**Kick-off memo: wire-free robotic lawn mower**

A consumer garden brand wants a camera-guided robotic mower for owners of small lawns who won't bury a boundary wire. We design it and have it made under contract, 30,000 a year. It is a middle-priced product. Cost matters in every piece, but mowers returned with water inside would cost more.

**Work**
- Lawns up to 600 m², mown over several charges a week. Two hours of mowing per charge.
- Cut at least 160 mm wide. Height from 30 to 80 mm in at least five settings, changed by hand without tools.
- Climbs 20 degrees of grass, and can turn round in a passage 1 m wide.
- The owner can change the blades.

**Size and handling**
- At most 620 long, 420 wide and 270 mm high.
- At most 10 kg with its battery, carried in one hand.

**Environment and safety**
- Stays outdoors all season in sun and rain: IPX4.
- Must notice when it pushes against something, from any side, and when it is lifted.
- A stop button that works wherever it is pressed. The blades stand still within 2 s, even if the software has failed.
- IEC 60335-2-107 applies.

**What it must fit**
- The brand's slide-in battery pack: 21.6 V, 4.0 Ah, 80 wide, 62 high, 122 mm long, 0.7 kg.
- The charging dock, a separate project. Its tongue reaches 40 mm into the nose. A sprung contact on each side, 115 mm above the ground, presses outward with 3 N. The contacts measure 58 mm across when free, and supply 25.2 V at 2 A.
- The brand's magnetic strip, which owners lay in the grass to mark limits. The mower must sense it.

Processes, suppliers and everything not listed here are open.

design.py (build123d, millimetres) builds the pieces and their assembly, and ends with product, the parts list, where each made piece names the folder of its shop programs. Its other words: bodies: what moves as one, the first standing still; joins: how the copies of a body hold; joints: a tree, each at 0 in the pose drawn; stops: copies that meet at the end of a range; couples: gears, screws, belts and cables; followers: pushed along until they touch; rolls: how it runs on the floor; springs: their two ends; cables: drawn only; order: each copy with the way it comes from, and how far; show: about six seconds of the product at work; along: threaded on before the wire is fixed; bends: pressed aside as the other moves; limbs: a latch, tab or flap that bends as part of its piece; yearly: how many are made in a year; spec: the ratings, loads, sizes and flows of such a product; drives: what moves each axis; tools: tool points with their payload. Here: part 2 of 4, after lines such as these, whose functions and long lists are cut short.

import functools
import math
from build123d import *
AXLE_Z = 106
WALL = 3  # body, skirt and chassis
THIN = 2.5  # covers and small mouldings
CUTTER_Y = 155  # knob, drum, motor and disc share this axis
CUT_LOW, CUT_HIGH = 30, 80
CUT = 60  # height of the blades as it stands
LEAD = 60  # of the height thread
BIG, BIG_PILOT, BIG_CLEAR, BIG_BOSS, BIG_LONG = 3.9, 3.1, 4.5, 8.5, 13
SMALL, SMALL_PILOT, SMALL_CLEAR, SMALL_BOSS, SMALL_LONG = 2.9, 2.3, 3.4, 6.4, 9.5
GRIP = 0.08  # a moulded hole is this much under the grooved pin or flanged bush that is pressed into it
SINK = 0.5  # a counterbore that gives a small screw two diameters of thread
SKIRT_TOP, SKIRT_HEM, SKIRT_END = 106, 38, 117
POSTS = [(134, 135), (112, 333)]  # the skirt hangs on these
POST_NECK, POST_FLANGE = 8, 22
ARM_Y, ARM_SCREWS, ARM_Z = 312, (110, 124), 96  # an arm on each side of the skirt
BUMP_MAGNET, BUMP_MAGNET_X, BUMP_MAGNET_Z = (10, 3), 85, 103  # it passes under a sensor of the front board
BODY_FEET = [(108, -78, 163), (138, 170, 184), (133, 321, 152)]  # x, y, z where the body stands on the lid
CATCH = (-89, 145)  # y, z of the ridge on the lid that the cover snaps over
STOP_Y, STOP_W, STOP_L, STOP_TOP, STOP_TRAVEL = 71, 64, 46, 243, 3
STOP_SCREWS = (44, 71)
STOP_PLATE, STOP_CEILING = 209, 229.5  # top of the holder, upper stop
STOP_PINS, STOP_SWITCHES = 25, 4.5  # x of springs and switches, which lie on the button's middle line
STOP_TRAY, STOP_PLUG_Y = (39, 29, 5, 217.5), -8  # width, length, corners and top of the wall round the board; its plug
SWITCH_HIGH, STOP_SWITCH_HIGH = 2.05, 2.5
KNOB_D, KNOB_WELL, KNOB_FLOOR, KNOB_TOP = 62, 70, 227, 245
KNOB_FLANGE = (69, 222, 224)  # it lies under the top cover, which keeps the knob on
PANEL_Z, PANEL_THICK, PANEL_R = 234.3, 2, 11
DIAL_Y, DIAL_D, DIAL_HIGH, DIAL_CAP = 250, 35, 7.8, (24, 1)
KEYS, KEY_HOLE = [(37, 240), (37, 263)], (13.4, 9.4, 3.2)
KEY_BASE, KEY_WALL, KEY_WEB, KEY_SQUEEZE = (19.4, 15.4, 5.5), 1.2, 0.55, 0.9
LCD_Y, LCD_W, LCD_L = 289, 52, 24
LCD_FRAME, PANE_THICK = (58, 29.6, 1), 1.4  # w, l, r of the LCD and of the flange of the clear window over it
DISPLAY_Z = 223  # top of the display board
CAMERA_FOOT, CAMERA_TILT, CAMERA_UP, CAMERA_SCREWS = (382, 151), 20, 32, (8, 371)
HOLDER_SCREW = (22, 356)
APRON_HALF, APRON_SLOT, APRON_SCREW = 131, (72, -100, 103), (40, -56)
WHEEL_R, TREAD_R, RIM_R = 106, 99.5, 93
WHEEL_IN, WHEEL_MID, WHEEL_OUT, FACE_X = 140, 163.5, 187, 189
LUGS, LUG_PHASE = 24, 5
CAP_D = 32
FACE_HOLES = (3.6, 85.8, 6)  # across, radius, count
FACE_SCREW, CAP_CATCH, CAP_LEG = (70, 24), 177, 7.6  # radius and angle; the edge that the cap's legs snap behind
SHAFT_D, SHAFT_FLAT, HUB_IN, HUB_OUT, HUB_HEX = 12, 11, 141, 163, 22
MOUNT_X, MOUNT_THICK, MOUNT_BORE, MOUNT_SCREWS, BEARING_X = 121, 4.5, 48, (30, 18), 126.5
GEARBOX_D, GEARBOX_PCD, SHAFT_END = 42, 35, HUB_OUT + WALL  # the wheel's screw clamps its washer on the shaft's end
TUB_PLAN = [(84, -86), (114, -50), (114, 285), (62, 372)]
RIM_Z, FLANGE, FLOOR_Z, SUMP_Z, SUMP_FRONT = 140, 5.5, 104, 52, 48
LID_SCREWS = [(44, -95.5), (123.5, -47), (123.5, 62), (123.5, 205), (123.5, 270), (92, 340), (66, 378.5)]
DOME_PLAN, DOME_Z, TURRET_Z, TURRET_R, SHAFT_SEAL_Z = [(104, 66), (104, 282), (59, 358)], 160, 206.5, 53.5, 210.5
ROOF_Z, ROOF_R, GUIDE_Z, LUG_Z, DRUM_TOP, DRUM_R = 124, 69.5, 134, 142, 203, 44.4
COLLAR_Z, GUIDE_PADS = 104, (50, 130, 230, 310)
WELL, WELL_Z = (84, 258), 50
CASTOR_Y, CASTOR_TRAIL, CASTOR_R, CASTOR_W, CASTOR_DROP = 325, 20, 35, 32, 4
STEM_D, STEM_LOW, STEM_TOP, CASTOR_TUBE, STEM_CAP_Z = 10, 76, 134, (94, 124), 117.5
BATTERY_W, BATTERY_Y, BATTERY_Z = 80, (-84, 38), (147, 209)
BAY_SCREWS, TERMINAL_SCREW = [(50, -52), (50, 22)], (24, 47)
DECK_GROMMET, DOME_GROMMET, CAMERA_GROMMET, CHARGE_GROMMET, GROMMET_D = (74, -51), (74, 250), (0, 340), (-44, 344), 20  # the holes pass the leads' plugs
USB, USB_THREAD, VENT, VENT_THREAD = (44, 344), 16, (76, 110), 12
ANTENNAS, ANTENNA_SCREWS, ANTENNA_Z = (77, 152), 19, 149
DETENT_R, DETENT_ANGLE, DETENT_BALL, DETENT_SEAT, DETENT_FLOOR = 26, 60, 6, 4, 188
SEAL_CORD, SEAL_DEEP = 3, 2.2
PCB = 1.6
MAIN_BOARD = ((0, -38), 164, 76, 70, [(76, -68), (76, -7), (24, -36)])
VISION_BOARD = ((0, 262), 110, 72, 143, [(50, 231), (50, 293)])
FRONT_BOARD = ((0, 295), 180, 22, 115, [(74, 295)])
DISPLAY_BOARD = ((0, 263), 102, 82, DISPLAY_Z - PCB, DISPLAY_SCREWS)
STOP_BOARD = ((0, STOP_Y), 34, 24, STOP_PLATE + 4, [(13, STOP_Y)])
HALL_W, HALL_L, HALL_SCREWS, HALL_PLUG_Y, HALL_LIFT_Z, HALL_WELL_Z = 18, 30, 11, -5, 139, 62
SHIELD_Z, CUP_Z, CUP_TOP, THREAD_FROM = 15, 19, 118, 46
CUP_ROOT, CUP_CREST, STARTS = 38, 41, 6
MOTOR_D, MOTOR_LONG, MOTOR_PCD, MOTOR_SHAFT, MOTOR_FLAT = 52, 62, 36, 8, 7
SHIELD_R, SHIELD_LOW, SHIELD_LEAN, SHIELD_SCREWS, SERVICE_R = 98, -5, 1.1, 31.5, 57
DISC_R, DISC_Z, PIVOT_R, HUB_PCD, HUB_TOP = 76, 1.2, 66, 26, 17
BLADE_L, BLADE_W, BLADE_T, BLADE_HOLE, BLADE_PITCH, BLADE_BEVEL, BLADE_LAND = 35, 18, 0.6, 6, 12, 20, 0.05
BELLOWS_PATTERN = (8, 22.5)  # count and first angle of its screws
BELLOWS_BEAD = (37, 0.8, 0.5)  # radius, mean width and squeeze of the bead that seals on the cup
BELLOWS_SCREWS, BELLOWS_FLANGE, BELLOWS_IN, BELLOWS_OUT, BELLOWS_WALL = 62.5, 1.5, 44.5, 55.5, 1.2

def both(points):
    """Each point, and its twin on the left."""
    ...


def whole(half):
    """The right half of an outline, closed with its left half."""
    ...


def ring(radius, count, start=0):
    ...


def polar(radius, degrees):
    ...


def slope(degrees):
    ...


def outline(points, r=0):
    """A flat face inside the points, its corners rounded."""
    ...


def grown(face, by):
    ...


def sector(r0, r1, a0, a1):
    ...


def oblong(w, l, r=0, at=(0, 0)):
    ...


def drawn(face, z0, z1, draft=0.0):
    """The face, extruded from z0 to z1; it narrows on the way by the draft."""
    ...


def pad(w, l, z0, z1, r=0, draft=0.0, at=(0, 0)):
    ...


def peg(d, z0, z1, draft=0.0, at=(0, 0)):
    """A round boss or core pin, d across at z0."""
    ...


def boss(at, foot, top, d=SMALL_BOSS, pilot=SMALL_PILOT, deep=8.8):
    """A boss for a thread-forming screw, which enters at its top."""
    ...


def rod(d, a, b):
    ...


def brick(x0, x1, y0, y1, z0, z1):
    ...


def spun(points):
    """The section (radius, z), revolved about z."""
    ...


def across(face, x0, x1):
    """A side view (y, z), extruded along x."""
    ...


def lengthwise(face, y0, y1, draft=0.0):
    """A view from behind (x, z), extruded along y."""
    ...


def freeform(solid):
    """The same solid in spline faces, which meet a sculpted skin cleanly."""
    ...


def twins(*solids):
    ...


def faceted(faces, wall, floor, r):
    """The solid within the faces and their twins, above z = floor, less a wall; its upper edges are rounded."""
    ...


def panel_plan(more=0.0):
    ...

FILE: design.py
STOP_FLANGE = STOP_CEILING - 2


def make_stop_button():
    flange = STOP_FLANGE
    def form(wall):
        solid = pad(STOP_W - 2 * wall, STOP_L - 2 * wall, flange, STOP_TOP - wall, 6 - wall, 1)
        crown = pad(STOP_W - 2.3 * wall + 8, STOP_L - 2.3 * wall + 8, flange, STOP_TOP - wall, 12.5 - wall, 30)
        return solid & crown.fillet(2.6 - wall, crown.faces().sort_by(Axis.Z)[-1].edges())
    seats = both([(STOP_PINS, 0)])
    ribs = [pad(2 * STOP_PINS, 1.5, STOP_TOP, flange, 0, 0.5), *(pad(1.5, 10, STOP_TOP, flange, 0, 0.5, p) for p in both([(STOP_SWITCHES, 0)]))]
    with BuildPart() as button:
        add([form(0), pad(STOP_W + 5, STOP_L + 5, flange, STOP_CEILING, 8)])
        add(form(2).cut(*ribs, *(peg(9, STOP_TOP, flange, 1, p) for p in seats)), mode=Mode.SUBTRACT)  # the ribs press the boot's pips
        add([peg(6.4, flange, STOP_TOP - 3, 1, p) for p in seats], mode=Mode.SUBTRACT)  # spring seats with guide pins
        add([peg(3.8, STOP_TOP - 3, STOP_PLATE - 4, 0.5, p) for p in seats])
    return button.part


def stop_tray(more, z0, z1, draft=0.0):
    w, l, r, _ = STOP_TRAY
    return pad(w + 2 * more, l + 2 * more, z0, z1, r + more, draft)


def make_stop_boot():
    """It shuts the rain out of the holder's tray. Its two hollow pips open the switches in the button's first 1.1 mm, and are squeezed by the rest.
    A press on any edge or corner of the button brings both down by 1.3 or more."""
    top, switch = STOP_TRAY[3], STOP_BOARD[3] + PCB + STOP_SWITCH_HIGH
    pip = spun([(0, switch + 0.25), (2.4, switch + 0.25), (2.7, top), (2.7, top + 1), (2.4, STOP_FLANGE - 0.05), (1.4, STOP_FLANGE - 0.05), (1.2, top + 1), (0, top + 1)])
    with BuildPart() as boot:
        add(stop_tray(1.2, top - 6, top + 0.8, 1))
        add(stop_tray(-0.3, top - 6, top, 1), mode=Mode.SUBTRACT)
        with Locations(*both([(STOP_SWITCHES, 0)])):
            add(pip)
    return boot.part


def make_stop_holder():
    low, stop = STOP_PLATE - WALL, STOP_FLANGE - STOP_TRAVEL
    with BuildPart() as holder:
        add(pad(2 * STOP_SCREWS[0] + 10, STOP_L + 5, low, STOP_PLATE, 8))
        add(stop_tray(0, STOP_PLATE, STOP_TRAY[3], 1))
        add(stop_tray(-2, STOP_TRAY[3], STOP_PLATE, 1), mode=Mode.SUBTRACT)
        with GridLocations(STOP_W + 2, 0, 2, 1):  # the button's flange stops on these ribs, under all four edges
            add(pad(2.4, STOP_L - 8, STOP_PLATE, stop, 0, 1))
        with GridLocations(0, STOP_L + 2, 1, 2):
            add(pad(STOP_W - 12, 2.4, STOP_PLATE, stop, 0, 1))
        for x, y in both(STOP_BOARD[4]):
            add([peg(SMALL_BOSS, STOP_PLATE, STOP_BOARD[3], 1, (x, y - STOP_Y)), peg(SMALL_BOSS, low, low - 2, 0, (x, y - STOP_Y))])
            add(peg(SMALL_PILOT, low - 2, STOP_BOARD[3], 0, (x, y - STOP_Y)), mode=Mode.SUBTRACT)
        add(pad(12, 7, low, STOP_PLATE, 1, 0, (0, STOP_PLUG_Y)), mode=Mode.SUBTRACT)  # the plug enters from below
        add(twins(peg(SMALL_CLEAR, low, STOP_PLATE, 0, (STOP_SCREWS[0], 0)), peg(3.5, low, STOP_PLATE, 0, (STOP_PINS, 0))), mode=Mode.SUBTRACT)
    return holder.part


def dee(d, flat, z0, z1, draft=0.0):
    """A shaft, or its hole, with a flat toward +x."""
    return peg(d, z0, z1, draft).split(Plane((flat - d / 2, 0, z0), z_dir=(1, 0, slope(draft))), Keep.BOTTOM)


KNOB_SOCKET = (213.5, 233)


def make_height_knob():
    low, (flange, under, over) = KNOB_FLOOR + 1, KNOB_FLANGE
    bar = [((0, -20, KNOB_TOP), (0, 0.11, 1)), ((0, -20, KNOB_TOP), (0, -0.25, 1)), ((12, -20, 246), (1, 0.15, 0.4)), ((0, -27, 244), (0, -1, 0.25)), ((0, 29, 237), (0, 1, 0.15))]
    def form(wall):
        r = KNOB_D / 2 - wall
        return spun([(0, under), (r + 0.1, under), (r, low), (r - 0.3, low + 5.5 - wall / 2), (r - 4, low + 8 - wall), (0, low + 8.5 - wall)]) + (faceted(bar, wall, low + 2, 2.6 - wall).rotate(Axis.Z, -90) & peg(2 * r - 0.8, low, 250, 3))
    with BuildPart() as knob:
        add([form(0), peg(flange, under, over)])
        add(form(2).cut(peg(17, KNOB_SOCKET[0], 250, -0.7).cut(peg(8.4, KNOB_SOCKET[1], 250, 1))), mode=Mode.SUBTRACT)
        add(peg(17, KNOB_SOCKET[0], low + 1, -0.7))
        add(dee(12.25, 10.75, *KNOB_SOCKET, 0.7), mode=Mode.SUBTRACT)
        with Locations((-15, 0, KNOB_TOP + 18.7)):  # the thumb's dimple
            Sphere(20, mode=Mode.SUBTRACT)
        add(pad(7, 1.2, KNOB_TOP - 5.5, KNOB_TOP, 0, 0, (22, 0)), mode=Mode.SUBTRACT)  # the pointer
    return knob.part


def make_control_panel():
    with BuildPart() as panel:
        with BuildSketch():
            add(panel_plan())
            with Locations((0, LCD_Y)):
                RectangleRounded(LCD_W, LCD_L, 1.5, mode=Mode.SUBTRACT)
            with Locations((0, DIAL_Y)):
                Circle(3.8, mode=Mode.SUBTRACT)
            with Locations(*both(KEYS)):
                RectangleRounded(*KEY_HOLE, mode=Mode.SUBTRACT)
        extrude(amount=PANEL_THICK)
    return panel.part


def make_key():
    """A wall stands from the board to the panel, and seals there with its rim; the cap hangs in it on a thin web, and sinks as the wall is squeezed."""
    web, (w, l, r) = PANEL_Z - DISPLAY_Z, KEY_BASE
    rim = web + KEY_SQUEEZE
    with BuildPart() as key:
        add(pad(w, l, 0, rim, r, 0.5))
        add([pad(w - 2 * KEY_WALL, l - 2 * KEY_WALL, z0, z1, r - KEY_WALL, 0.5) for z0, z1 in ((0, web - KEY_WEB), (rim, web))], mode=Mode.SUBTRACT)
        add(pad(13, 9, web, rim + PANEL_THICK + 1.2, 3, 2))
        add(peg(4.6, web, SWITCH_HIGH + KEY_SQUEEZE, 1))
    return key.part


def make_display():
    with BuildPart() as display:
        add(drawn(oblong(*LCD_FRAME), 0, PANEL_Z - DISPLAY_Z - PANE_THICK - 0.3))
        add(brick(-LCD_W / 2, LCD_W / 2, -20, 20, 0, 4), mode=Mode.SUBTRACT)
    return display.part


def make_display_window():  # flush with the panel; its flange is bonded to the panel's underside
    with BuildPart() as window:
        add([drawn(oblong(*LCD_FRAME), -PANE_THICK, 0), pad(LCD_W - 0.2, LCD_L - 0.2, 0, PANEL_THICK, 1.6, 1)])
        add(pad(LCD_W - 2 * PANE_THICK, LCD_L - 2 * PANE_THICK, -PANE_THICK, PANEL_THICK - PANE_THICK, 1, 1), mode=Mode.SUBTRACT)
    return window.part


ENCODER_HIGH = 6.5


def make_encoder_seal():  # squeezed between the encoder and the panel
    high = PANEL_Z - DISPLAY_Z - ENCODER_HIGH + 0.8
    with BuildPart() as seal:
        add(spun([(3.45, 0), (4.9, 0), (4.8, high), (3.35, high)]))
    return seal.part


def make_encoder():
    with BuildPart() as encoder:
        add([pad(12, 12, 0, ENCODER_HIGH, 0.5), peg(7, ENCODER_HIGH, 12.5)])
        add(peg(6.05, 2, 12.5), mode=Mode.SUBTRACT)
    return encoder.part


def make_encoder_shaft():  # its end is knurled, and bites 0.08 into the dial; drawn plain
    with BuildPart() as shaft:
        add(peg(6, 2, 19.2))
    return shaft.part


def make_dial():
    r = DIAL_D / 2
    with BuildPart() as dial:
        add(peg(9.4, 0, DIAL_HIGH - 2.6, -1.5).fuse(
            spun([(0, DIAL_HIGH - 1), (12.1, DIAL_HIGH - 1), (12.1, DIAL_HIGH), (r - 1.8, DIAL_HIGH), (r - 0.2, DIAL_HIGH - 1.4), (r, 0), (r - 2.2, 0), (r - 2.4, DIAL_HIGH - 2.8), (0, DIAL_HIGH - 2.8)])))
        add([peg(1.3, 0, DIAL_HIGH, -1, p) for p in ring(r + 0.15, 36)], mode=Mode.SUBTRACT)
        add(peg(6 - GRIP, 0, 5), mode=Mode.SUBTRACT)
    return dial.part


def make_dial_cap():
    with BuildPart() as cap:
        with BuildSketch():
            Circle(DIAL_CAP[0] / 2)
        extrude(amount=DIAL_CAP[1])
    return cap.part


# ================================================================ Wheels: z is the distance outward along the axle

def make_tyre():
    def lug(z0, z1):
        return drawn(outline([(TREAD_R - 1, -3), (WHEEL_R, -2.1), (WHEEL_R, 2.1), (TREAD_R - 1, 3)]), z0, z1, 0.5)
    with BuildPart() as tyre:
        add(spun([(RIM_R, WHEEL_IN), (TREAD_R - 1.5, WHEEL_IN), (TREAD_R - 0.3, WHEEL_IN + 1.2), (TREAD_R, WHEEL_MID), (TREAD_R - 0.3, WHEEL_OUT - 1.2), (TREAD_R - 1.5, WHEEL_OUT), (RIM_R, WHEEL_OUT)]))
        with PolarLocations(0, LUGS):
            add(lug(WHEEL_MID, WHEEL_OUT - 1.2))
        with PolarLocations(0, LUGS, 180 / LUGS):
            add(lug(WHEEL_MID, WHEEL_IN + 1.2))
        add(rim_barrel().rotate(Axis.Z, -LUG_PHASE), mode=Mode.SUBTRACT)
    return tyre.part


def rim_barrel():
    """The rim's outside, with the ridge and teeth that key the tyre."""
    web = HUB_OUT + WALL / 2
    barrel = spun([(0, WHEEL_IN), (RIM_R + 0.1, WHEEL_IN), (RIM_R + 0.5, web - 1.2), (RIM_R + 2, web - 1.2), (RIM_R + 2, web + 1.2), (RIM_R + 0.5, web + 1.2), (RIM_R + 0.1, WHEEL_OUT), (0, WHEEL_OUT)])
    return barrel.cut(*(brick(RIM_R + 0.7, RIM_R + 3, -4, 4, web - 2, web + 2).rotate(Axis.Z, 15 + 30 * k) for k in range(12)))


def face_screws():
    return ring(FACE_SCREW[0], 3, 78 + FACE_SCREW[1])


def make_wheel_rim():
    with BuildPart() as rim:
        add(rim_barrel())
        add([peg(2 * RIM_R - 5, WHEEL_IN, HUB_OUT, 0.7), peg(2 * RIM_R - 5, WHEEL_OUT, HUB_OUT + WALL, 0.7)], mode=Mode.SUBTRACT)
        add(peg(30.6, HUB_OUT, HUB_IN, 0.7))
        with PolarLocations(0, 9, 2):
            add(drawn(oblong(RIM_R - 14, 2.3, 0, (RIM_R / 2 + 6, 0)), HUB_OUT, HUB_IN + 3, 0.7))
        add(drawn(outline(ring(HUB_HEX / math.sqrt(3) + 0.25, 6), 1), HUB_IN, HUB_OUT, 0.5), mode=Mode.SUBTRACT)
        add([peg(SHAFT_D + 0.15, HUB_OUT, HUB_OUT + WALL), *(peg(SMALL_CLEAR, HUB_OUT, HUB_OUT + WALL, 0, p) for p in face_screws())], mode=Mode.SUBTRACT)
    return rim.part


def make_wheel_face():
    top = FACE_X - 0.8
    wide = outline([(19, 0), (36, -20), (76, -30), (83, -10), (83, 10), (76, 30), (36, 20)], 4)
    slim = outline([(24, -3.6), (81, -15), (81, 15), (24, 3.6)], 2.9)
    def pockets(wall):
        pair = [drawn(grown(wide, wall), top, top - 13 - wall, 14).rotate(Axis.Z, 60), drawn(grown(slim, wall), top, top - 11 - wall, 12)]
        return [pocket.rotate(Axis.Z, 78 + 120 * k) for pocket in pair for k in range(3)]
    with BuildPart() as face:
        add(spun([(0, top), (85.5, top), (86.5, FACE_X), (RIM_R - 1.6, FACE_X), (RIM_R, FACE_X - 1), (RIM_R, WHEEL_OUT), (RIM_R - 2.8, WHEEL_OUT), (RIM_R - 2.9, WHEEL_OUT - 4), (RIM_R - 4.6, WHEEL_OUT - 4), (RIM_R - 4.8, top - 2), (0, top - 2)]))
        add(pockets(2))
        add([peg(SMALL_BOSS, HUB_OUT + WALL, top - 1, -0.7, p) for p in face_screws()] + [peg(CAP_D + 2, top - 1, CAP_CATCH, 1)])
        add(pockets(0), mode=Mode.SUBTRACT)
        add([peg(SMALL_PILOT, HUB_OUT + WALL, top - 2, 0, p) for p in face_screws()], mode=Mode.SUBTRACT)
        add([peg(FACE_HOLES[0], FACE_X, top - 2, 0, p) for p in ring(*FACE_HOLES[1:], 48)], mode=Mode.SUBTRACT)
        add([peg(CAP_D + 1, top, top - 1.2), peg(CAP_D - 2, top, CAP_CATCH, 0.5), peg(6, FACE_X, WHEEL_OUT, 0, polar(RIM_R + 0.6, 258))], mode=Mode.SUBTRACT)
    return face.part


def make_hub_cap():
    top, back, r, z = FACE_X - 0.4, FACE_X - 2, CAP_D / 2, CAP_CATCH
    leg = [(r - 2.5, back), (r - 1.2, back), (r - 1.2, z + 0.1), (r - 0.55, z - 0.55), (r - 1.5, z - 2.6), (r - 2.35, z - 2.6)]
    with BuildPart() as cap:
        add(spun([(0, top), (r - 0.5, top), (r, top - 0.5), (r, back), (0, back)]))
        add(spun(leg) & brick(-r, r, -CAP_LEG / 2, CAP_LEG / 2, 0, top))
        add([drawn(sector(r - 2.4, r - 1.1, a - 50, a + 50), back, back - 3) for a in (90, 270)])  # they centre it
    return cap.part


def hub_hexagon():
    return outline(ring(HUB_HEX / math.sqrt(3), 6), 1.2)


def hub_bore(z0, z1):
    return dee(SHAFT_D + 0.1, SHAFT_FLAT + 0.1, z0, z1)


def make_wheel_hub():
    with BuildPart() as hub:
        with BuildSketch(Plane.XY.offset(HUB_IN)):
            add(hub_hexagon())
        extrude(amount=HUB_OUT - HUB_IN)
        add(hub_bore(HUB_IN, HUB_OUT), mode=Mode.SUBTRACT)
    return hub.part


# ================================================================ Chassis

@functools.cache
def tub_plan(more=0.0):
    return grown(outline(whole(TUB_PLAN), 14), more)


def tie(at, width, reach=0.0):
    """A strip from a point beside the tub to the tub's wall, and on by the reach."""
    near = tub_plan().wire().closest_points(Vertex(*at[:2], 0))[0]
    start = Vector(*at[:2])
    way = (near - start).normalized()
    side, end = Vector(-way.Y, way.X) * width / 2, near + way * reach
    return outline([(p.X, p.Y) for p in (start + side, start - side, end - side, end + side)])


def board_screws(board):
    return both(board[4])


def hall_screws(x, y, along):
    return [(x + k * HALL_SCREWS * along[0], y + k * HALL_SCREWS * along[1]) for k in (1, -1)]


def well_screws():
    return [p for x, y in both([WELL]) for p in hall_screws(x, y, (0, 1))]


def mount_screws():
    return [(i * MOUNT_SCREWS[0], AXLE_Z + j * MOUNT_SCREWS[1]) for i in (1, -1) for j in (1, -1)]


def bellows_screws():
    return [(x, y + CUTTER_Y) for x, y in ring(BELLOWS_SCREWS, *BELLOWS_PATTERN)]


def tub_form(wall):
    tray = drawn(tub_plan(-wall), RIM_Z, FLOOR_Z + wall, 1.5)
    sump = drawn(tub_plan(-wall), RIM_Z, SUMP_Z + wall, 1.5).split(Plane((0, SUMP_FRONT - wall, FLOOR_Z), z_dir=(0, 1, -slope(1.5))), Keep.BOTTOM)
    sump = sump.fillet(9 - wall, sump.faces().sort_by(Axis.Z)[0].edges())
    wells = [pad(34 - 2 * wall, 44 - 2 * wall, FLOOR_Z + wall, WELL_Z + wall, 7 - wall, 1.2, p) for p in both([WELL])]
    return tray.fuse(sump, *wells).cut(peg(2 * (ROOF_R + wall), FLOOR_Z, ROOF_Z + wall, 5, (0, CUTTER_Y)))


def motor_seat(d, draft, x0, x1, at=(0, AXLE_Z)):
    return peg(d, x0, x1, draft).rotate(Axis.Y, 90).moved(Pos(0, *at))


def make_tub():
    under_rim, floor, roof, middle, castor = RIM_Z - 4.5, FLOOR_Z + WALL, ROOF_Z + WALL, (0, CUTTER_Y), (0, CASTOR_Y)
    pillars = both([(x, y, SKIRT_TOP + 0.3) for x, y in POSTS] + [APRON_SLOT])  # they carry the skirt and the rear housing
    outer = [drawn(tub_plan(FLANGE), RIM_Z, under_rim, 1.5), peg(20.5, FLOOR_Z, CASTOR_TUBE[0], 1, castor)]
    guard = spun([(SHIELD_R + 3, FLOOR_Z), (SHIELD_R + 3.6, WELL_Z - 6), (SHIELD_R + 5.6, WELL_Z - 6), (SHIELD_R + 6.2, FLOOR_Z)])
    outer += [peg(2 * BELLOWS_IN - 1.2, ROOF_Z, COLLAR_Z, 1, middle)]  # lengthens the cup's guide
    outer += twins((guard & pad(300, 150, FLOOR_Z, 30, 0, 1, (156, -6))).moved(Pos(middle)))  # keeps fingers from the blades
    for at in both(LID_SCREWS):
        outer += [peg(11, RIM_Z, under_rim, 1.5, at), peg(BIG_BOSS, under_rim, RIM_Z - 13, 1, at), drawn(tie(at, 2.4, 2), under_rim, RIM_Z - 12, 1)]
    for x, y, z in pillars:
        outer += [freeform(peg(10.5, z, RIM_Z, -1, (x, y))), drawn(tie((x, y), 8, 2), RIM_Z, under_rim, 1.5), drawn(tie((x, y), 3, 2.5), under_rim, FLOOR_Z + 8, 1)]
    outer += [pad(w, l, SKIRT_TOP + 0.3, under_rim, 0, -1, p) for p in both(POSTS) for w, l in ((17, 1.8), (1.8, 17))]  # fins span the skirt's windows
    outer += [pad(19, 19, RIM_Z, under_rim, 4, 1.5, p) for p in both(POSTS)]
    outer += twins(motor_seat(MOUNT_BORE + 8, -1, MOUNT_X, MOUNT_X - 10), *(motor_seat(BIG_BOSS, -1, MOUNT_X, MOUNT_X - 10, p) for p in mount_screws()))

    ribs = [pad(224, 2.4, floor, floor + 9, 0, 1, (0, y)) for y in (SUMP_FRONT + 14, 231)]
    ribs += [pad(2.4, 168, floor, floor + 9, 0, 1, (x, 146)) for x in (-88, 88)]
    ribs += [pad(10, 2.6, floor, RIM_Z - 6, 0, 1, (x, y)) for x in (-107, 107) for y in (96, 135, 170, 205)]
    ribs += [pad(2.4, 116, SUMP_Z + 2, SUMP_Z + 12, 0, 1, (x, -20)) for x in (-56, 0, 56)]
    ribs += [pad(7, 2.4, roof, RIM_Z - 0.5, 0, 1, (DRUM_R + 3.7, 0)).rotate(Axis.Z, a).moved(Pos(middle)) for a in range(18, 360, 72)]  # centre the drum
    ribs += [pad(13, 2.4, floor, STEM_CAP_Z - 1, 0, 1, (15, 0)).rotate(Axis.Z, a).moved(Pos(castor)) for a in range(45, 360, 90)]
    ribs += [pad(2.4, 16, floor, FRONT_BOARD[3], 0, 1, (x, FRONT_BOARD[0][1])) for x in (-40, 0, 40)]  # carry the board as its plugs go in
    tubes = [peg(2 * DRUM_R + 1.6, roof, GUIDE_Z, 1, middle), peg(20.5, floor, CASTOR_TUBE[1], 1, castor)]
    standing = [(p, SUMP_Z + WALL, MAIN_BOARD[3]) for p in board_screws(MAIN_BOARD)] + [(p, WELL_Z + WALL, HALL_WELL_Z) for p in well_screws()]
    standing += [(p, floor, FRONT_BOARD[3]) for p in board_screws(FRONT_BOARD)]
    blind = [(p, ROOF_Z, SMALL_BOSS, SMALL_PILOT, 7) for p in bellows_screws()] + [(p, FLOOR_Z, SMALL_BOSS, SMALL_PILOT, 7.5) for p in both([HOLDER_SCREW])]
    blind += [(p, SUMP_Z, BIG_BOSS, BIG_PILOT, 10.8) for p in both([APRON_SCREW])]
    bosses = [peg(SMALL_BOSS, top, foot, -1, at) for at, foot, top in standing] + [peg(d, z + deep + 2, z + 1, -1, at) for at, z, d, _, deep in blind]

    holes = [peg(SMALL_PILOT, top, foot - 0.6, 0, at) for at, foot, top in standing] + [peg(pilot, z, z + deep, 0, at) for at, z, _, pilot, deep in blind]
    holes += [peg(BIG_PILOT, RIM_Z, RIM_Z - 13, 0, p) for p in both(LID_SCREWS)]
    holes += [hole for x, y, z in pillars for hole in (peg(BIG_PILOT, z, z + 12, 0, (x, y)), peg(6.6, RIM_Z, z + 14, 1, (x, y)))]
    holes += twins(motor_seat(MOUNT_BORE + 0.2, 0.5, MOUNT_X, MOUNT_X - 14), *(motor_seat(BIG_PILOT, 0, MOUNT_X, MOUNT_X - 9.1, p) for p in mount_screws()))
    holes += [peg(GROMMET_D, FLOOR_Z, floor, 0, CHARGE_GROMMET), peg(USB_THREAD + 0.3, FLOOR_Z, floor, 0, USB), peg(14 - GRIP, *CASTOR_TUBE, 0, castor)]
    holes += [peg(2 * CUP_CREST + 0.6, ROOF_Z, z, -0.5, middle) for z in (GUIDE_Z, COLLAR_Z)]
    holes += [pad(7, 14, roof, GUIDE_Z, 0, -1, (0, CUTTER_Y - DRUM_R))]  # for the blade motor's leads
    groove = drawn(tub_plan(3), RIM_Z, RIM_Z - SEAL_DEEP).cut(drawn(tub_plan(-1), RIM_Z, under_rim))
    with BuildPart() as tub:
        add([tub_form(0), *outer])
        add([tub_form(WALL), groove], mode=Mode.SUBTRACT)
        add(ribs + tubes + bosses)
        add(holes, mode=Mode.SUBTRACT)
        add(pad(6.6, 8.2, ROOF_Z, roof, 0, 0, (0, CUTTER_Y - CUP_ROOT - 1.4)))  # the key that keeps the cup from turning
        add([drawn(sector(CUP_ROOT + 0.2, CUP_CREST + 1, a - 4, a + 4), COLLAR_Z, GUIDE_Z).moved(Pos(middle)) for a in GUIDE_PADS])  # the cup slides on these
    return tub.part


def make_lid_seal():  # a round cord of 50 Shore A, soft enough for the lid to squeeze it between the screws
    path = tub_plan(1).wire().moved(Pos(0, 0, SEAL_CORD / 2))
    with BuildPart() as seal:
        with BuildSketch(Plane(path @ 0, z_dir=path % 0)):
            Circle(SEAL_CORD / 2)
        sweep(path=path)
    return seal.part


def lid_grommets():
    return both([(*DECK_GROMMET, RIM_Z), (*DOME_GROMMET, DOME_Z - WALL)]) + [(*CAMERA_GROMMET, DOME_Z - WALL)]

def antenna_screws():
    return both([(ANTENNAS[0], ANTENNAS[1] + k * ANTENNA_SCREWS) for k in (1, -1)])


def lid_dome(wall):
    dome = drawn(grown(outline(whole(DOME_PLAN), 12), -wall), RIM_Z, DOME_Z - wall, 3)
    turret = peg(2 * (TURRET_R - wall), TURRET_Z - wall, RIM_Z, -2, (0, CUTTER_Y))
    return dome.fillet(5 - wall, dome.faces().sort_by(Axis.Z)[-1].edges()).fuse(turret)


def make_lid():
    deck, ceiling, middle = RIM_Z + WALL, TURRET_Z - WALL, (0, CUTTER_Y)
    towers, hanging = both(BODY_FEET), both([*BAY_SCREWS, TERMINAL_SCREW])  # the body stands on the towers
    outer = [drawn(tub_plan(-WALL - 0.4), RIM_Z, RIM_Z - 3).cut(drawn(tub_plan(-WALL - 2.4), RIM_Z, RIM_Z - 4)), lid_dome(0)]
    outer += [s for x, y, z in towers for s in (peg(13.4, z, deck, -1, (x, y)), drawn(tie((x, y), 2.8, 8), deck, min(z - 1, DOME_Z - 5), 1))]
    outer += [peg(23.4, SHAFT_SEAL_Z + 2.6, TURRET_Z, -1, middle)]
    outer += [pad(3, BATTERY_Y[1] - BATTERY_Y[0], deck, BATTERY_Z[0], 0, 1, (x, sum(BATTERY_Y) / 2)) for x in (-30, 0, 30)]  # battery rails
    outer += [peg(SMALL_BOSS, CAMERA_FOOT[1], deck, -1, p) for p in both([CAMERA_SCREWS])] + [pad(26, 2.4, deck, CAMERA_FOOT[1], 0, 1, (0, CAMERA_SCREWS[1] + 3.8))]
    outer += [across(outline([(CATCH[0] - 2.4, deck), (CATCH[0] - 0.8, CATCH[1]), CATCH, (CATCH[0] + 1.1, deck)]), -11, 11)]  # the battery cover snaps over it
    inner = [drawn(sector(DRUM_R + 0.6, TURRET_R - 2, a, a + 4), ceiling, ceiling - 3).moved(Pos(middle)) for a in (155, 201)]  # the knob's end stops
    inner += [boss(p, DOME_Z - WALL, VISION_BOARD[3] + PCB, deep=12) for p in board_screws(VISION_BOARD)]
    inner += [boss(p, DOME_Z - WALL, HALL_LIFT_Z + PCB, deep=16) for p in hall_screws(0, CASTOR_Y, (1, 0))]
    inner += [boss(p, DOME_Z - WALL, ANTENNA_Z) for p in antenna_screws()]
    inner += [pad(2.2, 150, DOME_Z - 2, DOME_Z - 13, 0, 1, (x, 150)) for x in (-92, -62, 62, 92)] + [pad(204, 2.2, DOME_Z - 2, DOME_Z - 13, 0, 1, (0, y)) for y in (84, 218)]
    inner += [pad(w, 2.2, RIM_Z, RIM_Z - 7, 0, 1, (0, y)) for w, y in ((176, -66), (212, -36), (212, -4), (212, 58))] + [pad(2.2, 124, RIM_Z, RIM_Z - 7, 0, 1, (0, -4))]
    inner += [peg(BIG_BOSS, deck - 13, RIM_Z, -1, p) for p in hanging]
    holes = [peg(SMALL_PILOT, ANTENNA_Z, ANTENNA_Z + 8.8, 0, p) for p in antenna_screws()]
    holes += [hole for x, y, z in towers for hole in (peg(8, z - WALL, RIM_Z, -1, (x, y)), peg(BIG_CLEAR, z, z - WALL, 0, (x, y)))]
    holes += [peg(16.4, ceiling, SHAFT_SEAL_Z, 0, middle), peg(19.3, SHAFT_SEAL_Z, SHAFT_SEAL_Z + 2.6, 0, middle)]  # O-ring 16 x 2
    holes += [peg(DETENT_SEAT, ceiling, ceiling + 1.2, 0, (x, y + CUTTER_Y)) for x, y in ring(DETENT_R, 6, DETENT_ANGLE)]  # a seat for each cutting height
    holes += [peg(18, ceiling, ceiling + 1, 45, middle), peg(VENT_THREAD + 0.3, DOME_Z - WALL, DOME_Z, 0, VENT)]
    holes += [peg(SMALL_PILOT, CAMERA_FOOT[1], deck - 1.2, 0, p) for p in both([CAMERA_SCREWS])] + [peg(BIG_PILOT, deck, deck - 11, 0, p) for p in hanging]
    holes += [peg(BIG_CLEAR, RIM_Z, deck, 0, p) for p in both(LID_SCREWS)] + [peg(GROMMET_D, z, z + WALL, 0, (x, y)) for x, y, z in lid_grommets()]
    with BuildPart() as lid:
        with BuildSketch(Plane.XY.offset(RIM_Z)):
            add([tub_plan(FLANGE), *(tie(p, 11, 2) for p in both(LID_SCREWS)), *(tie(p, 20, 2) for p in towers)])
            with Locations(*both(LID_SCREWS)):
                Circle(5.5)
            with Locations(*(p[:2] for p in towers)):
                Circle(10)
        extrude(amount=WALL)
        add(outer)
        add(lid_dome(WALL), mode=Mode.SUBTRACT)
        add(inner)
        add(holes, mode=Mode.SUBTRACT)
    return lid.part


BAY_Y, LATCH_Y = (-68.5, 41.5), (-62, -56)
BAY_HOOD, TERMINAL_LEAD = (56, 171), (19, 45, 160)  # y and z of the hood that keeps rain off the terminal; where its lead leaves


def bay_form(wall):
    """A tunnel that is open at the rear, and shut in front by the hood."""
    deck, top, half = RIM_Z + WALL, BATTERY_Z[1] + 0.5 + THIN - wall, BATTERY_W / 2 + 0.5 + THIN - wall
    (rear, front), (end, low) = BAY_Y, BAY_HOOD
    side = [(rear - 1.2 - wall, deck), (rear - wall, 215), (front - wall, 215), (front + 0.8 - wall, low + 2 - wall), (end - wall, low - wall), (end + 0.5 - wall, deck)]
    face = outline(whole([(half + (top - deck) * slope(1), deck), (half, top)]))
    return across(outline(side), -80, 80) & lengthwise(face.fillet_2d(2 + THIN - wall, face.vertices().group_by(Axis.Y)[-1]), -100, 100)


def make_battery_bay():
    deck, top, (_, lead_y, lead_z) = RIM_Z + WALL, BATTERY_Z[1] + 0.5, TERMINAL_LEAD
    with BuildPart() as bay:
        add(bay_form(0))
        for x, y in both(BAY_SCREWS):
            side = math.copysign(1, x)
            add(pad(16, 20, deck, deck + WALL, 3, 0, (x - side, y)))
            add([across(outline([(y + k - 1.2, deck), (y + k - 0.6, 185), (y + k + 0.6, 185), (y + k + 1.2, deck)]), side * 38, side * 58) &
                 lengthwise(outline([(side * 40, deck), (side * 56, deck), (side * 56, deck + WALL), (side * 43, 185), (side * 40, 185)]), -100, 100) for k in (-7, 7)])
        add(bay_form(THIN), mode=Mode.SUBTRACT)
        add(brick(-13, 13, LATCH_Y[0] - 0.3, LATCH_Y[1] + 0.6, top - 1, top + 4), mode=Mode.SUBTRACT)  # the battery's catch enters here
        add(across(outline([(lead_y + i * w, z) for i, w, z in ((-1, 4.2, deck), (1, 4.2, deck), (1, 3, lead_z + 3), (-1, 3, lead_z + 3))]), 38, 48), mode=Mode.SUBTRACT)  # for the lead
        with Locations(*((x, y, deck + WALL) for x, y in both(BAY_SCREWS))):
            Hole(BIG_CLEAR / 2, WALL)
    return bay.part


def make_skirt_post():
    with BuildPart() as post:
        add(spun([(BIG_CLEAR / 2, -2), (POST_FLANGE / 2, -2), (POST_FLANGE / 2, 0), (POST_NECK / 2, 0), (POST_NECK / 2, WALL), (POST_NECK / 2 - 0.3, WALL + 0.3), (BIG_CLEAR / 2, WALL + 0.3)]))
    return post.part


def make_magnet_arm():
    (d, high), reach = BUMP_MAGNET, ARM_SCREWS[1] - BUMP_MAGNET_X
    with BuildPart() as arm:
        with BuildSketch(Plane.XY.offset(ARM_Z - WALL)), Locations((reach / 2, 0)):
            SlotCenterToCenter(reach, d + 4.6)
        extrude(amount=WALL)
        add(peg(d + 4.2, ARM_Z, BUMP_MAGNET_Z, 1))
        add([peg(d + 0.2, BUMP_MAGNET_Z, BUMP_MAGNET_Z - high), peg(d, ARM_Z - WALL, BUMP_MAGNET_Z - high - 2, 1)], mode=Mode.SUBTRACT)
        with Locations(*((x - BUMP_MAGNET_X, 0, ARM_Z) for x in ARM_SCREWS)):
            Hole(SMALL_CLEAR / 2, WALL)
    return arm.part


USB_FACE = -8  # of the socket, under the tub's floor


def make_usb_cap():  # its bead lies in the socket's groove
    with BuildPart() as cap:
        add(spun([(0, -1.5), (10.6, -1.5), (10.5, 4.6), (8.9, 4.6), (8.4, 3.9), (8.4, 3.1), (8.8, 2.7), (8.8, 0), (0, 0)]))
        add(pad(12, 7, -1.5, 0.5, 2, 0, (15.5, 0)))
    return cap.part


def make_stem_cap():  # shuts the castor's tube off from the sealed room
    top = STEM_TOP + 0.6
    with BuildPart() as cap:
        add(spun([(10, STEM_CAP_Z), (11.4, STEM_CAP_Z), (11.1, top + 0.6), (10.5, top + 1.2), (0, top + 1.2), (0, top), (9.6, top), (9.8, STEM_CAP_Z + 0.6)]))
    return cap.part


# Each grommet is two like halves, which are laid round the finished leads and pressed in together. The leads along its split: x, diameter
SINGLE, TWIN, BATTERY_LEAD = [(0, 3.6)], [(2, 2), (-2, 2)], [(0, 5)]
RAIN_AND_STOP, SENSOR_AND_DISPLAY = [(4.5, 2), (-4.5, 2), (0, 3.6)], [(3, 3.6), (-3, 3.6)]
FLAT_LEAD = (8.5, 0.3)  # the camera's


def grommet_half(leads, flat=None):
    """Its grooves are a tenth under their leads, which they seal and grip; the hole in the wall squeezes the split shut."""
    r = GROMMET_D / 2
    with BuildPart() as part:
        add(spun([(0, -1.5), (r + 0.1, -1.5), (r + 1, 0), (r + 0.3, 0), (r + 0.3, WALL), (r + 2, WALL), (r + 2, WALL + 1.5), (0, WALL + 1.5)]))
        for x, d in leads:
            with Locations((x, 0, WALL + 1.5)):
                Hole(0.9 * d / 2, WALL + 3)
        if flat:
            add(pad(flat[0], 0.9 * flat[1], -1.5, WALL + 1.5), mode=Mode.SUBTRACT)
        split(bisect_by=Plane.XZ, keep=Keep.BOTTOM)
    return part.part


def make_single_grommet():
    return grommet_half(SINGLE)


def make_twin_grommet():
    return grommet_half(TWIN)


def make_battery_grommet():
    return grommet_half(BATTERY_LEAD)


def make_stop_grommet():
    return grommet_half(RAIN_AND_STOP)


def make_display_grommet():
    return grommet_half(SENSOR_AND_DISPLAY)


def make_camera_grommet():
    return grommet_half([], FLAT_LEAD)


# ================================================================ Wheel drive, along z like the wheels

MOUNT_NOSE, BEARING_SEAT, SCREW_SEAL, SCREW_FLANGE = BEARING_X + 9, 20.91, (6.5, 0.75), 9.4


def motor_mount_blank():
    """As it is moulded, with stock in the bearing's seat."""
    face, nose, seat = MOUNT_X + MOUNT_THICK, MOUNT_NOSE, BEARING_SEAT / 2 - 0.25
    holes, gearbox = [(z - AXLE_Z, y) for y, z in mount_screws()], ring(GEARBOX_PCD / 2, 4, 45)
    with BuildPart() as mount:
        add([pad(2 * MOUNT_SCREWS[1] + 11, 2 * MOUNT_SCREWS[0] + 11, MOUNT_X, face, 5.5, 1), peg(MOUNT_BORE + 10, MOUNT_X, face, 1)])
        add(peg(27.2, face, nose, 1))
        add(spun([(GEARBOX_D / 2 + 0.2, MOUNT_X), (MOUNT_BORE / 2 - 0.15, MOUNT_X), (MOUNT_BORE / 2 - 0.25, MOUNT_X - 9), (MOUNT_BORE / 2 - 1, MOUNT_X - 10), (GEARBOX_D / 2 + 0.4, MOUNT_X - 10)]))
        add(spun([(0, MOUNT_X), (12.6, MOUNT_X), (12.55, MOUNT_X + 2.3), (8.9, MOUNT_X + 2.3), (9, BEARING_X), (seat, BEARING_X), (seat, BEARING_X + 4.4),
                  (10.9, BEARING_X + 5.1), (10.95, nose - 0.5), (11.4, nose), (0, nose)]), mode=Mode.SUBTRACT)  # 6801 bearing, 12 x 22 seal
        add(spun([(24.7, MOUNT_X), (27.5, MOUNT_X), (27.4, MOUNT_X + 1.55), (24.8, MOUNT_X + 1.55)]), mode=Mode.SUBTRACT)  # O-ring 50 x 2
        with Locations(*((x, y, face) for x, y in holes + gearbox)):
            Hole(BIG_CLEAR / 2, MOUNT_THICK)
        add([peg(SCREW_SEAL[0], MOUNT_X, MOUNT_X + SCREW_SEAL[1], 0, p) for p in gearbox], mode=Mode.SUBTRACT)  # O-ring 4 x 1 round each screw, on the gearbox
        add([peg(SCREW_FLANGE + 0.3, face, nose, -1, p) for p in gearbox], mode=Mode.SUBTRACT)  # room for the screws' flanges
    return mount.part


def make_motor_mount():
    with BuildPart() as mount:
        add(motor_mount_blank())
        add(peg(BEARING_SEAT, BEARING_X, MOUNT_NOSE), mode=Mode.SUBTRACT)
    return mount.part


# ================================================================ Cutter, measured up from the blades

CUP_BORE, CUP_FLOOR = CUP_ROOT - THIN, CUP_Z + WALL
THREAD_CREST, THREAD_FLANK = 11.6, 11.2  # degrees of each start's 60, half a millimetre beyond crest and root


def cup_thread():
    """Six starts, right-handed, on two sides of the cup. The drum's lugs lie in its grooves as the cut stands."""
    def at(r, a):
        return Vector(*polar(r + math.copysign(0.5, r - CUP_ROOT - 1), a), THREAD_FROM)
    groove = (THREAD_FROM - (LUG_Z - CUT)) * 360 / LEAD
    edges = []
    for k in range(STARTS):
        crest = groove + 360 * (k + 0.5) / STARTS
        a, b = crest - THREAD_CREST / 2, crest + THREAD_CREST / 2
        c, d = b + THREAD_FLANK, a - THREAD_FLANK + 360 / STARTS
        edges += [Edge.make_three_point_arc(at(CUP_CREST, a), at(CUP_CREST, crest), at(CUP_CREST, b)), Edge.make_line(at(CUP_CREST, b), at(CUP_ROOT, c)),
                  Edge.make_three_point_arc(at(CUP_ROOT, c), at(CUP_ROOT, (c + d) / 2), at(CUP_ROOT, d)), Edge.make_line(at(CUP_ROOT, d), at(CUP_CREST, d + THREAD_FLANK))]
    turns = (CUP_TOP - THREAD_FROM) / LEAD
    screw = Solid.extrude_linear_with_rotation(Face(Wire(edges)), (0, 0, THREAD_FROM), (0, 0, CUP_TOP - THREAD_FROM), 360 * turns)
    side = spun([(CUP_ROOT - 0.2, 0), (CUP_CREST, 0), (CUP_CREST, 130), (CUP_ROOT - 0.2, 130)]).rotate(Axis.Z, 90) & drawn(outline([(20, -26), (45, -22), (45, 22), (20, 26)]), 0, 130)
    return [screw & side.rotate(Axis.Z, a) for a in (0, 180)]


def shield_screws():
    return ring(SHIELD_SCREWS, 3, 90)


def make_motor_cup():
    with BuildPart() as cup:
        add([peg(2 * CUP_CREST + 2, CUP_Z, CUP_FLOOR), peg(2 * CUP_ROOT, CUP_FLOOR, CUP_TOP)])
        add([rib for side in cup_thread() for rib in side.solids()])
        add(peg(2 * CUP_BORE + 0.6, CUP_TOP, CUP_FLOOR, 0.5), mode=Mode.SUBTRACT)
        add(lengthwise(oblong(7.2, 100, 0, (0, ROOF_Z - CUT_HIGH + 48)), -CUP_BORE + 3, -CUP_CREST - 2, -1), mode=Mode.SUBTRACT)  # slot for key and cable
        add([peg(SMALL_BOSS + 1, CUP_FLOOR, CUP_FLOOR + 6, 1, p) for p in shield_screws()])
        add([peg(SMALL_PILOT, CUP_Z, CUP_Z + 7, 0, p) for p in shield_screws()], mode=Mode.SUBTRACT)
        add(spun([(21.9, CUP_FLOOR), (24, CUP_FLOOR), (24, CUP_FLOOR - 1.15), (21.9, CUP_FLOOR - 1.15)]), mode=Mode.SUBTRACT)  # O-ring 44 x 1.5
        with Locations((0, 0, CUP_FLOOR + 6)):
            with PolarLocations(MOTOR_PCD / 2, 4, 45):
                Hole(BIG_CLEAR / 2, 9)
            Hole(22.1 / 2, 9)
    return cup.part


def drum_teeth(gap):
    return [sector(CUP_CREST + 0.9 - 4 * gap, DRUM_R - 0.6 + 4 * gap, a - 8 - gap, a + 8 + gap) for a in range(30, 360, 60)]


def make_height_drum():  # in the mower's heights
    top, bore = DRUM_TOP - WALL, CUP_CREST + 0.3
    with BuildPart() as drum:
        add([peg(2 * DRUM_R, LUG_Z, z, 0.5) for z in (top, GUIDE_Z)])
        add([peg(2 * bore, LUG_Z, top, -0.5), peg(2 * bore, LUG_Z, GUIDE_Z, -0.5)], mode=Mode.SUBTRACT)
        with PolarLocations(0, STARTS):
            add(Solid.make_cone(4.6 / 2, 7.9 / 2, 3.5, Plane((CUP_ROOT + 0.5, 0, LUG_Z), z_dir=(1, 0, 0))))
        with PolarLocations(DRUM_R + 1, STARTS):  # keeps the wall thin behind the lugs
            add(pad(5.4, 7, GUIDE_Z, LUG_Z + 3.5, 0, 1), mode=Mode.SUBTRACT)
        add([drawn(tooth, top, top - 3) for tooth in drum_teeth(0.15)], mode=Mode.SUBTRACT)
    return drum.part


def make_drum_cap():  # in the mower's heights
    under, detent = DRUM_TOP - WALL, polar(DETENT_R, DETENT_ANGLE)
    with BuildPart() as cap:
        with BuildSketch(Plane.XY.offset(under)):
            Circle(DRUM_R - 0.5)
            add(sector(DRUM_R - 2, DRUM_R + 5, -35, -25))  # meets the lid's stops
        extrude(amount=WALL)
        add(peg(DETENT_BALL + 4.6, under, DETENT_FLOOR - 2, 1, detent))  # the detent's spring and ball stand in this cup, open at the top
        add([peg(DETENT_BALL + 0.4, DRUM_TOP, DETENT_FLOOR, 0.5, detent), peg(DETENT_BALL + 1.2, DRUM_TOP, DRUM_TOP - 0.5, 45, detent)], mode=Mode.SUBTRACT)
        add([drawn(tooth, under, under - 2.8) for tooth in drum_teeth(0)])
        add([peg(16.1, DRUM_TOP, KNOB_SOCKET[0], 0.5), dee(12.05, 10.55, KNOB_SOCKET[0], KNOB_SOCKET[1] - 1, 0.7)])
        add([peg(10.5, under, KNOB_SOCKET[0] - 2.5, 1), peg(6, under, KNOB_SOCKET[1] - 3.5, 1)], mode=Mode.SUBTRACT)
    return cap.part


def bellows_folds(outside):
    """Four folds, from the cup up. Their leaves lean 36 degrees at the lowest cut, and still lie apart at the highest."""
    first, last, count = CUP_Z + 3, ROOF_Z - CUT - 6, 8
    lands = (0.3, 1.3) if outside else (1.3, 0.3)
    return [((BELLOWS_IN, BELLOWS_OUT)[k % 2] + BELLOWS_WALL * outside, first + (last - first) * k / count + side * lands[k % 2])
            for k in range(count + 1) for side in (-1, 1)][1:-1]


def bellows_inside():
    """The lower flange lies on the shield, which presses only its narrow bead against the cup; 50 Shore A."""
    (r, wide, squeeze), low = BELLOWS_BEAD, CUP_Z - BELLOWS_FLANGE
    face, crest, root, tip = low + BELLOWS_WALL, CUP_Z + squeeze, wide / 2 + 0.1, wide / 2 - 0.1
    bead = [(r - root, face), (r - tip, crest), (r + tip, crest), (r + root, face)]
    return [(CUP_BORE, low), (CUP_BORE, face), *bead, (BELLOWS_IN, face), *bellows_folds(False), (BELLOWS_IN, ROOF_Z - CUT)]


def make_bellows():
    top, rim, neck = ROOF_Z - CUT, BELLOWS_SCREWS + 4.5, BELLOWS_IN + BELLOWS_WALL
    outside = [(rim, top), (rim, top - 1.8), (neck, top - 1.8), *bellows_folds(True)[::-1], (neck, CUP_Z - BELLOWS_FLANGE)]
    with BuildPart() as bellows:
        add(spun(bellows_inside() + outside))
        with Locations((0, 0, top)), PolarLocations(BELLOWS_SCREWS, *BELLOWS_PATTERN):
            Hole(2.9, 2)
    return bellows.part


def make_bellows_ring():
    r = BELLOWS_SCREWS + 5
    with BuildPart() as clamp:
        with BuildSketch():
            Circle(r)
            Circle(BELLOWS_OUT + BELLOWS_WALL + 0.5, mode=Mode.SUBTRACT)
        extrude(amount=THIN)
        add(spun([(r, 0), (r - 0.1, -6), (r - 1.6, -6), (r - 1.7, 0)]))  # the rim keeps it flat between the screws
        with PolarLocations(BELLOWS_SCREWS, *BELLOWS_PATTERN):
            Cylinder(2.8, THIN + BELLOWS_FLANGE, align=(Align.CENTER, Align.CENTER, Align.MIN))
            Hole(SMALL_CLEAR / 2, THIN + BELLOWS_FLANGE)
            Hole(SMALL_BOSS / 2, SINK)
    return clamp.part


def make_blade_shield():
    top = SHIELD_Z + THIN
    with BuildPart() as shield:
        add(spun([(23, SHIELD_Z), (43.6, SHIELD_Z), (43.8, 8), (45.6, 8), (45.8, SHIELD_Z), (SHIELD_R - 5.5, SHIELD_Z), (SHIELD_R - 3.6, SHIELD_Z - 2), (SHIELD_R - 2.5, SHIELD_LOW),
                  (SHIELD_R, SHIELD_LOW), (SHIELD_R - SHIELD_LEAN, SHIELD_Z - 1), (SHIELD_R - 4.5, top), (CUP_BORE - 0.5, top), (CUP_BORE - 0.5, CUP_Z), (23, CUP_Z)]))
        with PolarLocations(0, 36, 5):  # the comb leads the grass in; it reaches below the blades and their screws, and passes no finger
            add(across(outline(whole([(5, SHIELD_LOW - 1), (3.5, 7)])), SHIELD_R - 8, SHIELD_R + 2), mode=Mode.SUBTRACT)
        with PolarLocations(0, 12, 15):
            add(pad(41, 1.8, top, top + 3, 0, 0, (SHIELD_R - 25.5, 0)))
        add([peg(SMALL_BOSS, SHIELD_Z, SHIELD_Z + SINK, 0, p) for p in shield_screws()], mode=Mode.SUBTRACT)
        with Locations((0, 0, CUP_Z)):
            with Locations(*shield_screws()):
                Hole(SMALL_CLEAR / 2, 4)
            with Locations(polar(SERVICE_R, 90)):
                Hole(3.5, 4)
    return shield.part


def blade_places():
    return ring(PIVOT_R, 3, 30)


def make_blade_disc():
    top = DISC_Z + THIN
    with BuildPart() as disc:
        add(spun([(8.05, DISC_Z), (DISC_R, DISC_Z), (DISC_R - 0.2, 9), (DISC_R - 2.2, 9), (DISC_R - 2.4, top), (50.2, top), (50, 11), (48.2, 11), (48, top), (8.05, top)]))
        with PolarLocations(0, 6, 0):
            add(pad(53, 1.8, top, top + 3, 0, 0, (48, 0)))
        add([peg(11, top, 8, 1, p) for p in blade_places()])
        with Locations((0, 0, 8)):
            with Locations(*blade_places()):
                Hole(5 / 2, 8)  # M4 inserts
            with PolarLocations(SERVICE_R, 3, 90):
                Hole(3.5, 8)
            with PolarLocations(HUB_PCD / 2, 3):
                Hole(BIG_CLEAR / 2, 8)
    return disc.part


HUB_D, HUB_FLANGE_D, HUB_FLANGE, HUB_BORE = 16, 36, (DISC_Z + THIN, DISC_Z + THIN + 5), (MOTOR_SHAFT + 0.04, MOTOR_FLAT + 0.04)


def make_disc_hub():
    (low, top), r, rim = HUB_FLANGE, HUB_D / 2, HUB_FLANGE_D / 2
    with BuildPart() as hub:
        add(spun([(0, DISC_Z), (r - 0.5, DISC_Z), (r, DISC_Z + 0.5), (r, low), (rim, low), (rim, top), (r, top), (r, HUB_TOP), (0, HUB_TOP)]))
        add(dee(*HUB_BORE, DISC_Z, HUB_TOP), mode=Mode.SUBTRACT)
        with Locations((0, 0, top)), PolarLocations(HUB_PCD / 2, 3):
            Hole(4 / 2, top - low)  # M4
    return hub.part


def make_blade():
    run = (BLADE_T - BLADE_LAND) / slope(BLADE_BEVEL)
    with BuildPart() as blade:
        with BuildSketch(Plane.YZ.offset((BLADE_PITCH - BLADE_L) / 2)):
            Polygon(*whole([(BLADE_W / 2, 0), (BLADE_W / 2, BLADE_LAND), (BLADE_W / 2 - run, BLADE_T)]), align=None)
        extrude(amount=BLADE_L)
        with Locations((0, 0, BLADE_T), (BLADE_PITCH, 0, BLADE_T)):
            Hole(BLADE_HOLE / 2, BLADE_T)
    return blade.part


# M4, with a shoulder that the blade swings on, and a DIN 76 relief under it
RELIEF_D, RELIEF_Z = 2.9, DISC_Z + 1.5
BLADE_SCREW = [(0, -2.6), (4.2, -2.6), (5, -1.8), (5, 0), (2.9, 0), (2.9, DISC_Z), (RELIEF_D / 2, DISC_Z), (RELIEF_D / 2, RELIEF_Z), (2, RELIEF_Z), (2, 7.2), (0, 7.2)]
BLADE_SOCKET = (3, 1.8)


def make_blade_screw():
    with BuildPart() as screw:
        add(spun(BLADE_SCREW))
        with BuildSketch(Plane.XY.offset(BLADE_SCREW[0][1])):
            RegularPolygon(BLADE_SOCKET[0] / 2, 6, major_radius=False)
        extrude(amount=BLADE_SOCKET[1], mode=Mode.SUBTRACT)
    return screw.part


# ================================================================ Castor, about its swivel

FORK_IN, FORK_CROWN, FORK_TOP = CASTOR_W / 2 + 1, 73, CASTOR_TUBE[0] - 2
FORK_SIDE = [(-CASTOR_TRAIL - 8, CASTOR_R - 7), (-CASTOR_TRAIL + 6, CASTOR_R - 7), (12, FORK_CROWN), (11.8, FORK_CROWN + 4), (-14, FORK_CROWN + 4), (-CASTOR_TRAIL - 7.8, CASTOR_R + 1)]
FORK_OUT, CLIP_Z = FORK_IN + 4.5, CASTOR_TUBE[1] + 2 + CASTOR_DROP
STEM_RUN, STEM_POCKET = STEM_D - 0.2, (6.1, 3)  # it drops by its own weight in bushes that close as they are pressed in
WHEEL_BUSH, HUB_HALF = (6, 8, 7, 12, 1), FORK_IN - 1.3  # bore, outside, length under the flange, flange and its thickness
AXLE_D, AXLE_HEAD, AXLE_LONG, AXLE_GROOVE = 5.95, (10, 2), 2 * FORK_OUT + 3, (5, 2 * FORK_OUT + 0.1, 2 * FORK_OUT + 0.85)


def make_castor_fork():
    with BuildPart() as fork:
        add(across(outline(FORK_SIDE), -30, 30) & pad(2 * FORK_OUT, 120, CASTOR_R - 8, FORK_TOP, 0, 0.7))
        add(pad(2 * FORK_IN + 1.2, 120, CASTOR_R - 8, FORK_CROWN, 0, 0.7), mode=Mode.SUBTRACT)
        add(peg(17.5, FORK_TOP, FORK_CROWN + 3, -1))
        add(twins(lengthwise(outline([(7, FORK_CROWN + 3), (FORK_IN + 2, FORK_CROWN + 3), (7, FORK_TOP - 2)]), -2, 2) & pad(60, 2.8, FORK_CROWN + 3, FORK_TOP, 0, 1)))
        add([stem_outline(), rod(6, (-30, -CASTOR_TRAIL, CASTOR_R), (30, -CASTOR_TRAIL, CASTOR_R))], mode=Mode.SUBTRACT)
    return fork.part


def stem_outline():
    """Its knurled foot is moulded into the fork."""
    r, run = STEM_D / 2, STEM_RUN / 2
    return spun([(0, STEM_LOW), (r - 0.6, STEM_LOW), (r, STEM_LOW + 0.6), (r, FORK_TOP - 1), (run, FORK_TOP), (run, STEM_TOP - 0.5), (run - 0.5, STEM_TOP), (0, STEM_TOP)])


def make_castor_stem():
    with BuildPart() as stem:
        add(stem_outline())
        add(spun([(4, CLIP_Z), (STEM_D, CLIP_Z), (STEM_D, CLIP_Z + 1.05), (4, CLIP_Z + 1.05)]), mode=Mode.SUBTRACT)  # DIN 6799 clip
        with Locations((0, 0, STEM_TOP)):
            Hole(STEM_POCKET[0] / 2, STEM_POCKET[1])  # for the magnet
    return stem.part


def make_castor_wheel():
    seat, inner = (WHEEL_BUSH[1] - GRIP) / 2, HUB_HALF - WHEEL_BUSH[2]
    half = [(3.5, inner), (seat, inner), (seat, inner + 3), (seat + 0.04, HUB_HALF), (6.2, HUB_HALF), (6.5, 1.5), (CASTOR_R - 3.7, 1.5), (CASTOR_R - 3.4, CASTOR_W / 2), (CASTOR_R - 2, CASTOR_W / 2), (CASTOR_R - 0.8, CASTOR_W / 2 - 2), (CASTOR_R - 0.2, 6)]
    with BuildPart() as wheel:
        add(spun(half + [(CASTOR_R, 0)] + [(r, -z) for r, z in half[::-1]] + [(3.3, 0)]))
        with PolarLocations(CASTOR_R / 2 + 1.5, 6):
            add([pad(27, 2.2, 0, side * (CASTOR_W / 2 - 2), 0, 1) for side in (1, -1)])
    return wheel.part


def make_castor_axle():
    r, (head, high), (groove, z0, z1) = AXLE_D / 2, AXLE_HEAD, AXLE_GROOVE
    with BuildPart() as axle:
        add(spun([(0, -high), (head / 2, -high), (head / 2, 0), (r, 0), (r, z0), (groove / 2, z0), (groove / 2, z1), (r, z1), (r, AXLE_LONG), (0, AXLE_LONG)]))
    return axle.part


# ================================================================ Circuit boards, each about its middle

def board(layout, slots=()):
    (x0, y0), w, l, _, screws = layout
    with BuildPart() as bare:
        with BuildSketch():
            RectangleRounded(w, l, 3)
            with Locations(*((x - x0, y - y0) for x, y in both(screws))):
                Circle(3.2 / 2, mode=Mode.SUBTRACT)
            for x, y in slots:
                with Locations((x - x0, y - y0)):
                    SlotOverall(2.8, 1.5, mode=Mode.SUBTRACT)
        extrude(amount=PCB)
    return bare.part


def make_main_board():
    return board(MAIN_BOARD)


def make_vision_board():
    return board(VISION_BOARD)


def make_front_board():
    return board(FRONT_BOARD)


def make_display_board():
    return board(DISPLAY_BOARD, [(0, DIAL_Y + k * 5.6) for k in (1, -1)])  # the lugs of the EC11 encoder


def make_stop_board():
    return board(STOP_BOARD)


HALL_BOARD = ((0, 0), HALL_L, HALL_W, 0, [(HALL_SCREWS, 0)])


def make_hall_board():
    return board(HALL_BOARD)


def make_strip_board():
    return board(HALL_BOARD)


# ================================================================ Bought units

def make_gearmotor_case():
    with BuildPart() as case:
        add([peg(25, MOUNT_X, MOUNT_X + 2), peg(GEARBOX_D, MOUNT_X, MOUNT_X - 50), peg(GEARBOX_D - 1, MOUNT_X - 50, MOUNT_X - 91), peg(36, MOUNT_X - 91, MOUNT_X - 96)])
        with Locations((0, 0, MOUNT_X + 2)):
            Hole(SHAFT_D / 2 + 0.05, 22)
            with PolarLocations(GEARBOX_PCD / 2, 4, 45):
                Hole(4 / 2, 11)
    return case.part


def make_gearmotor_output():
    with BuildPart() as output:
        add([peg(SHAFT_D, MOUNT_X - 19, HUB_IN), dee(SHAFT_D, SHAFT_FLAT, HUB_IN, SHAFT_END)])
        with Locations((0, 0, SHAFT_END)):
            Hole(5 / 2, 14)
    return output.part


def make_blade_motor_stator():
    with BuildPart() as stator:
        add([peg(22, CUP_FLOOR, CUP_FLOOR - 2), peg(MOTOR_D, CUP_FLOOR, CUP_FLOOR + MOTOR_LONG - 6), peg(MOTOR_D - 8, CUP_FLOOR, CUP_FLOOR + MOTOR_LONG)])
        add([peg(MOTOR_SHAFT + 0.1, CUP_Z, CUP_Z + 51), peg(30.6, CUP_FLOOR + 9, CUP_Z + 47)], mode=Mode.SUBTRACT)
        add([peg(4, CUP_FLOOR, CUP_FLOOR + 8, 0, p) for p in ring(MOTOR_PCD / 2, 4, 45)], mode=Mode.SUBTRACT)
    return stator.part


def make_blade_motor_rotor():
    with BuildPart() as rotor:
        add([dee(MOTOR_SHAFT, MOTOR_FLAT, DISC_Z + 0.5, HUB_TOP), peg(MOTOR_SHAFT, HUB_TOP, CUP_Z + 50), peg(30, CUP_FLOOR + 9.3, CUP_Z + 46.7)])
        add(peg(4, DISC_Z, DISC_Z + 12), mode=Mode.SUBTRACT)
    return rotor.part


def make_battery():
    (rear, front), (low, top) = BATTERY_Y, BATTERY_Z
    with BuildPart() as battery:
        with BuildSketch(Plane.XZ.offset(-front)), Locations((0, (low + top) / 2)):
            RectangleRounded(BATTERY_W, top - low, 5)
        extrude(amount=front - rear)
        add(brick(-12.2, 12.2, rear + 1.8, LATCH_Y[1] + 0.2, top - 9, top), mode=Mode.SUBTRACT)
        add([brick(x - 0.7, x + 0.7, front - 12, front, low + 4, low + 14) for x in range(-16, 17, 8)], mode=Mode.SUBTRACT)
    return battery.part
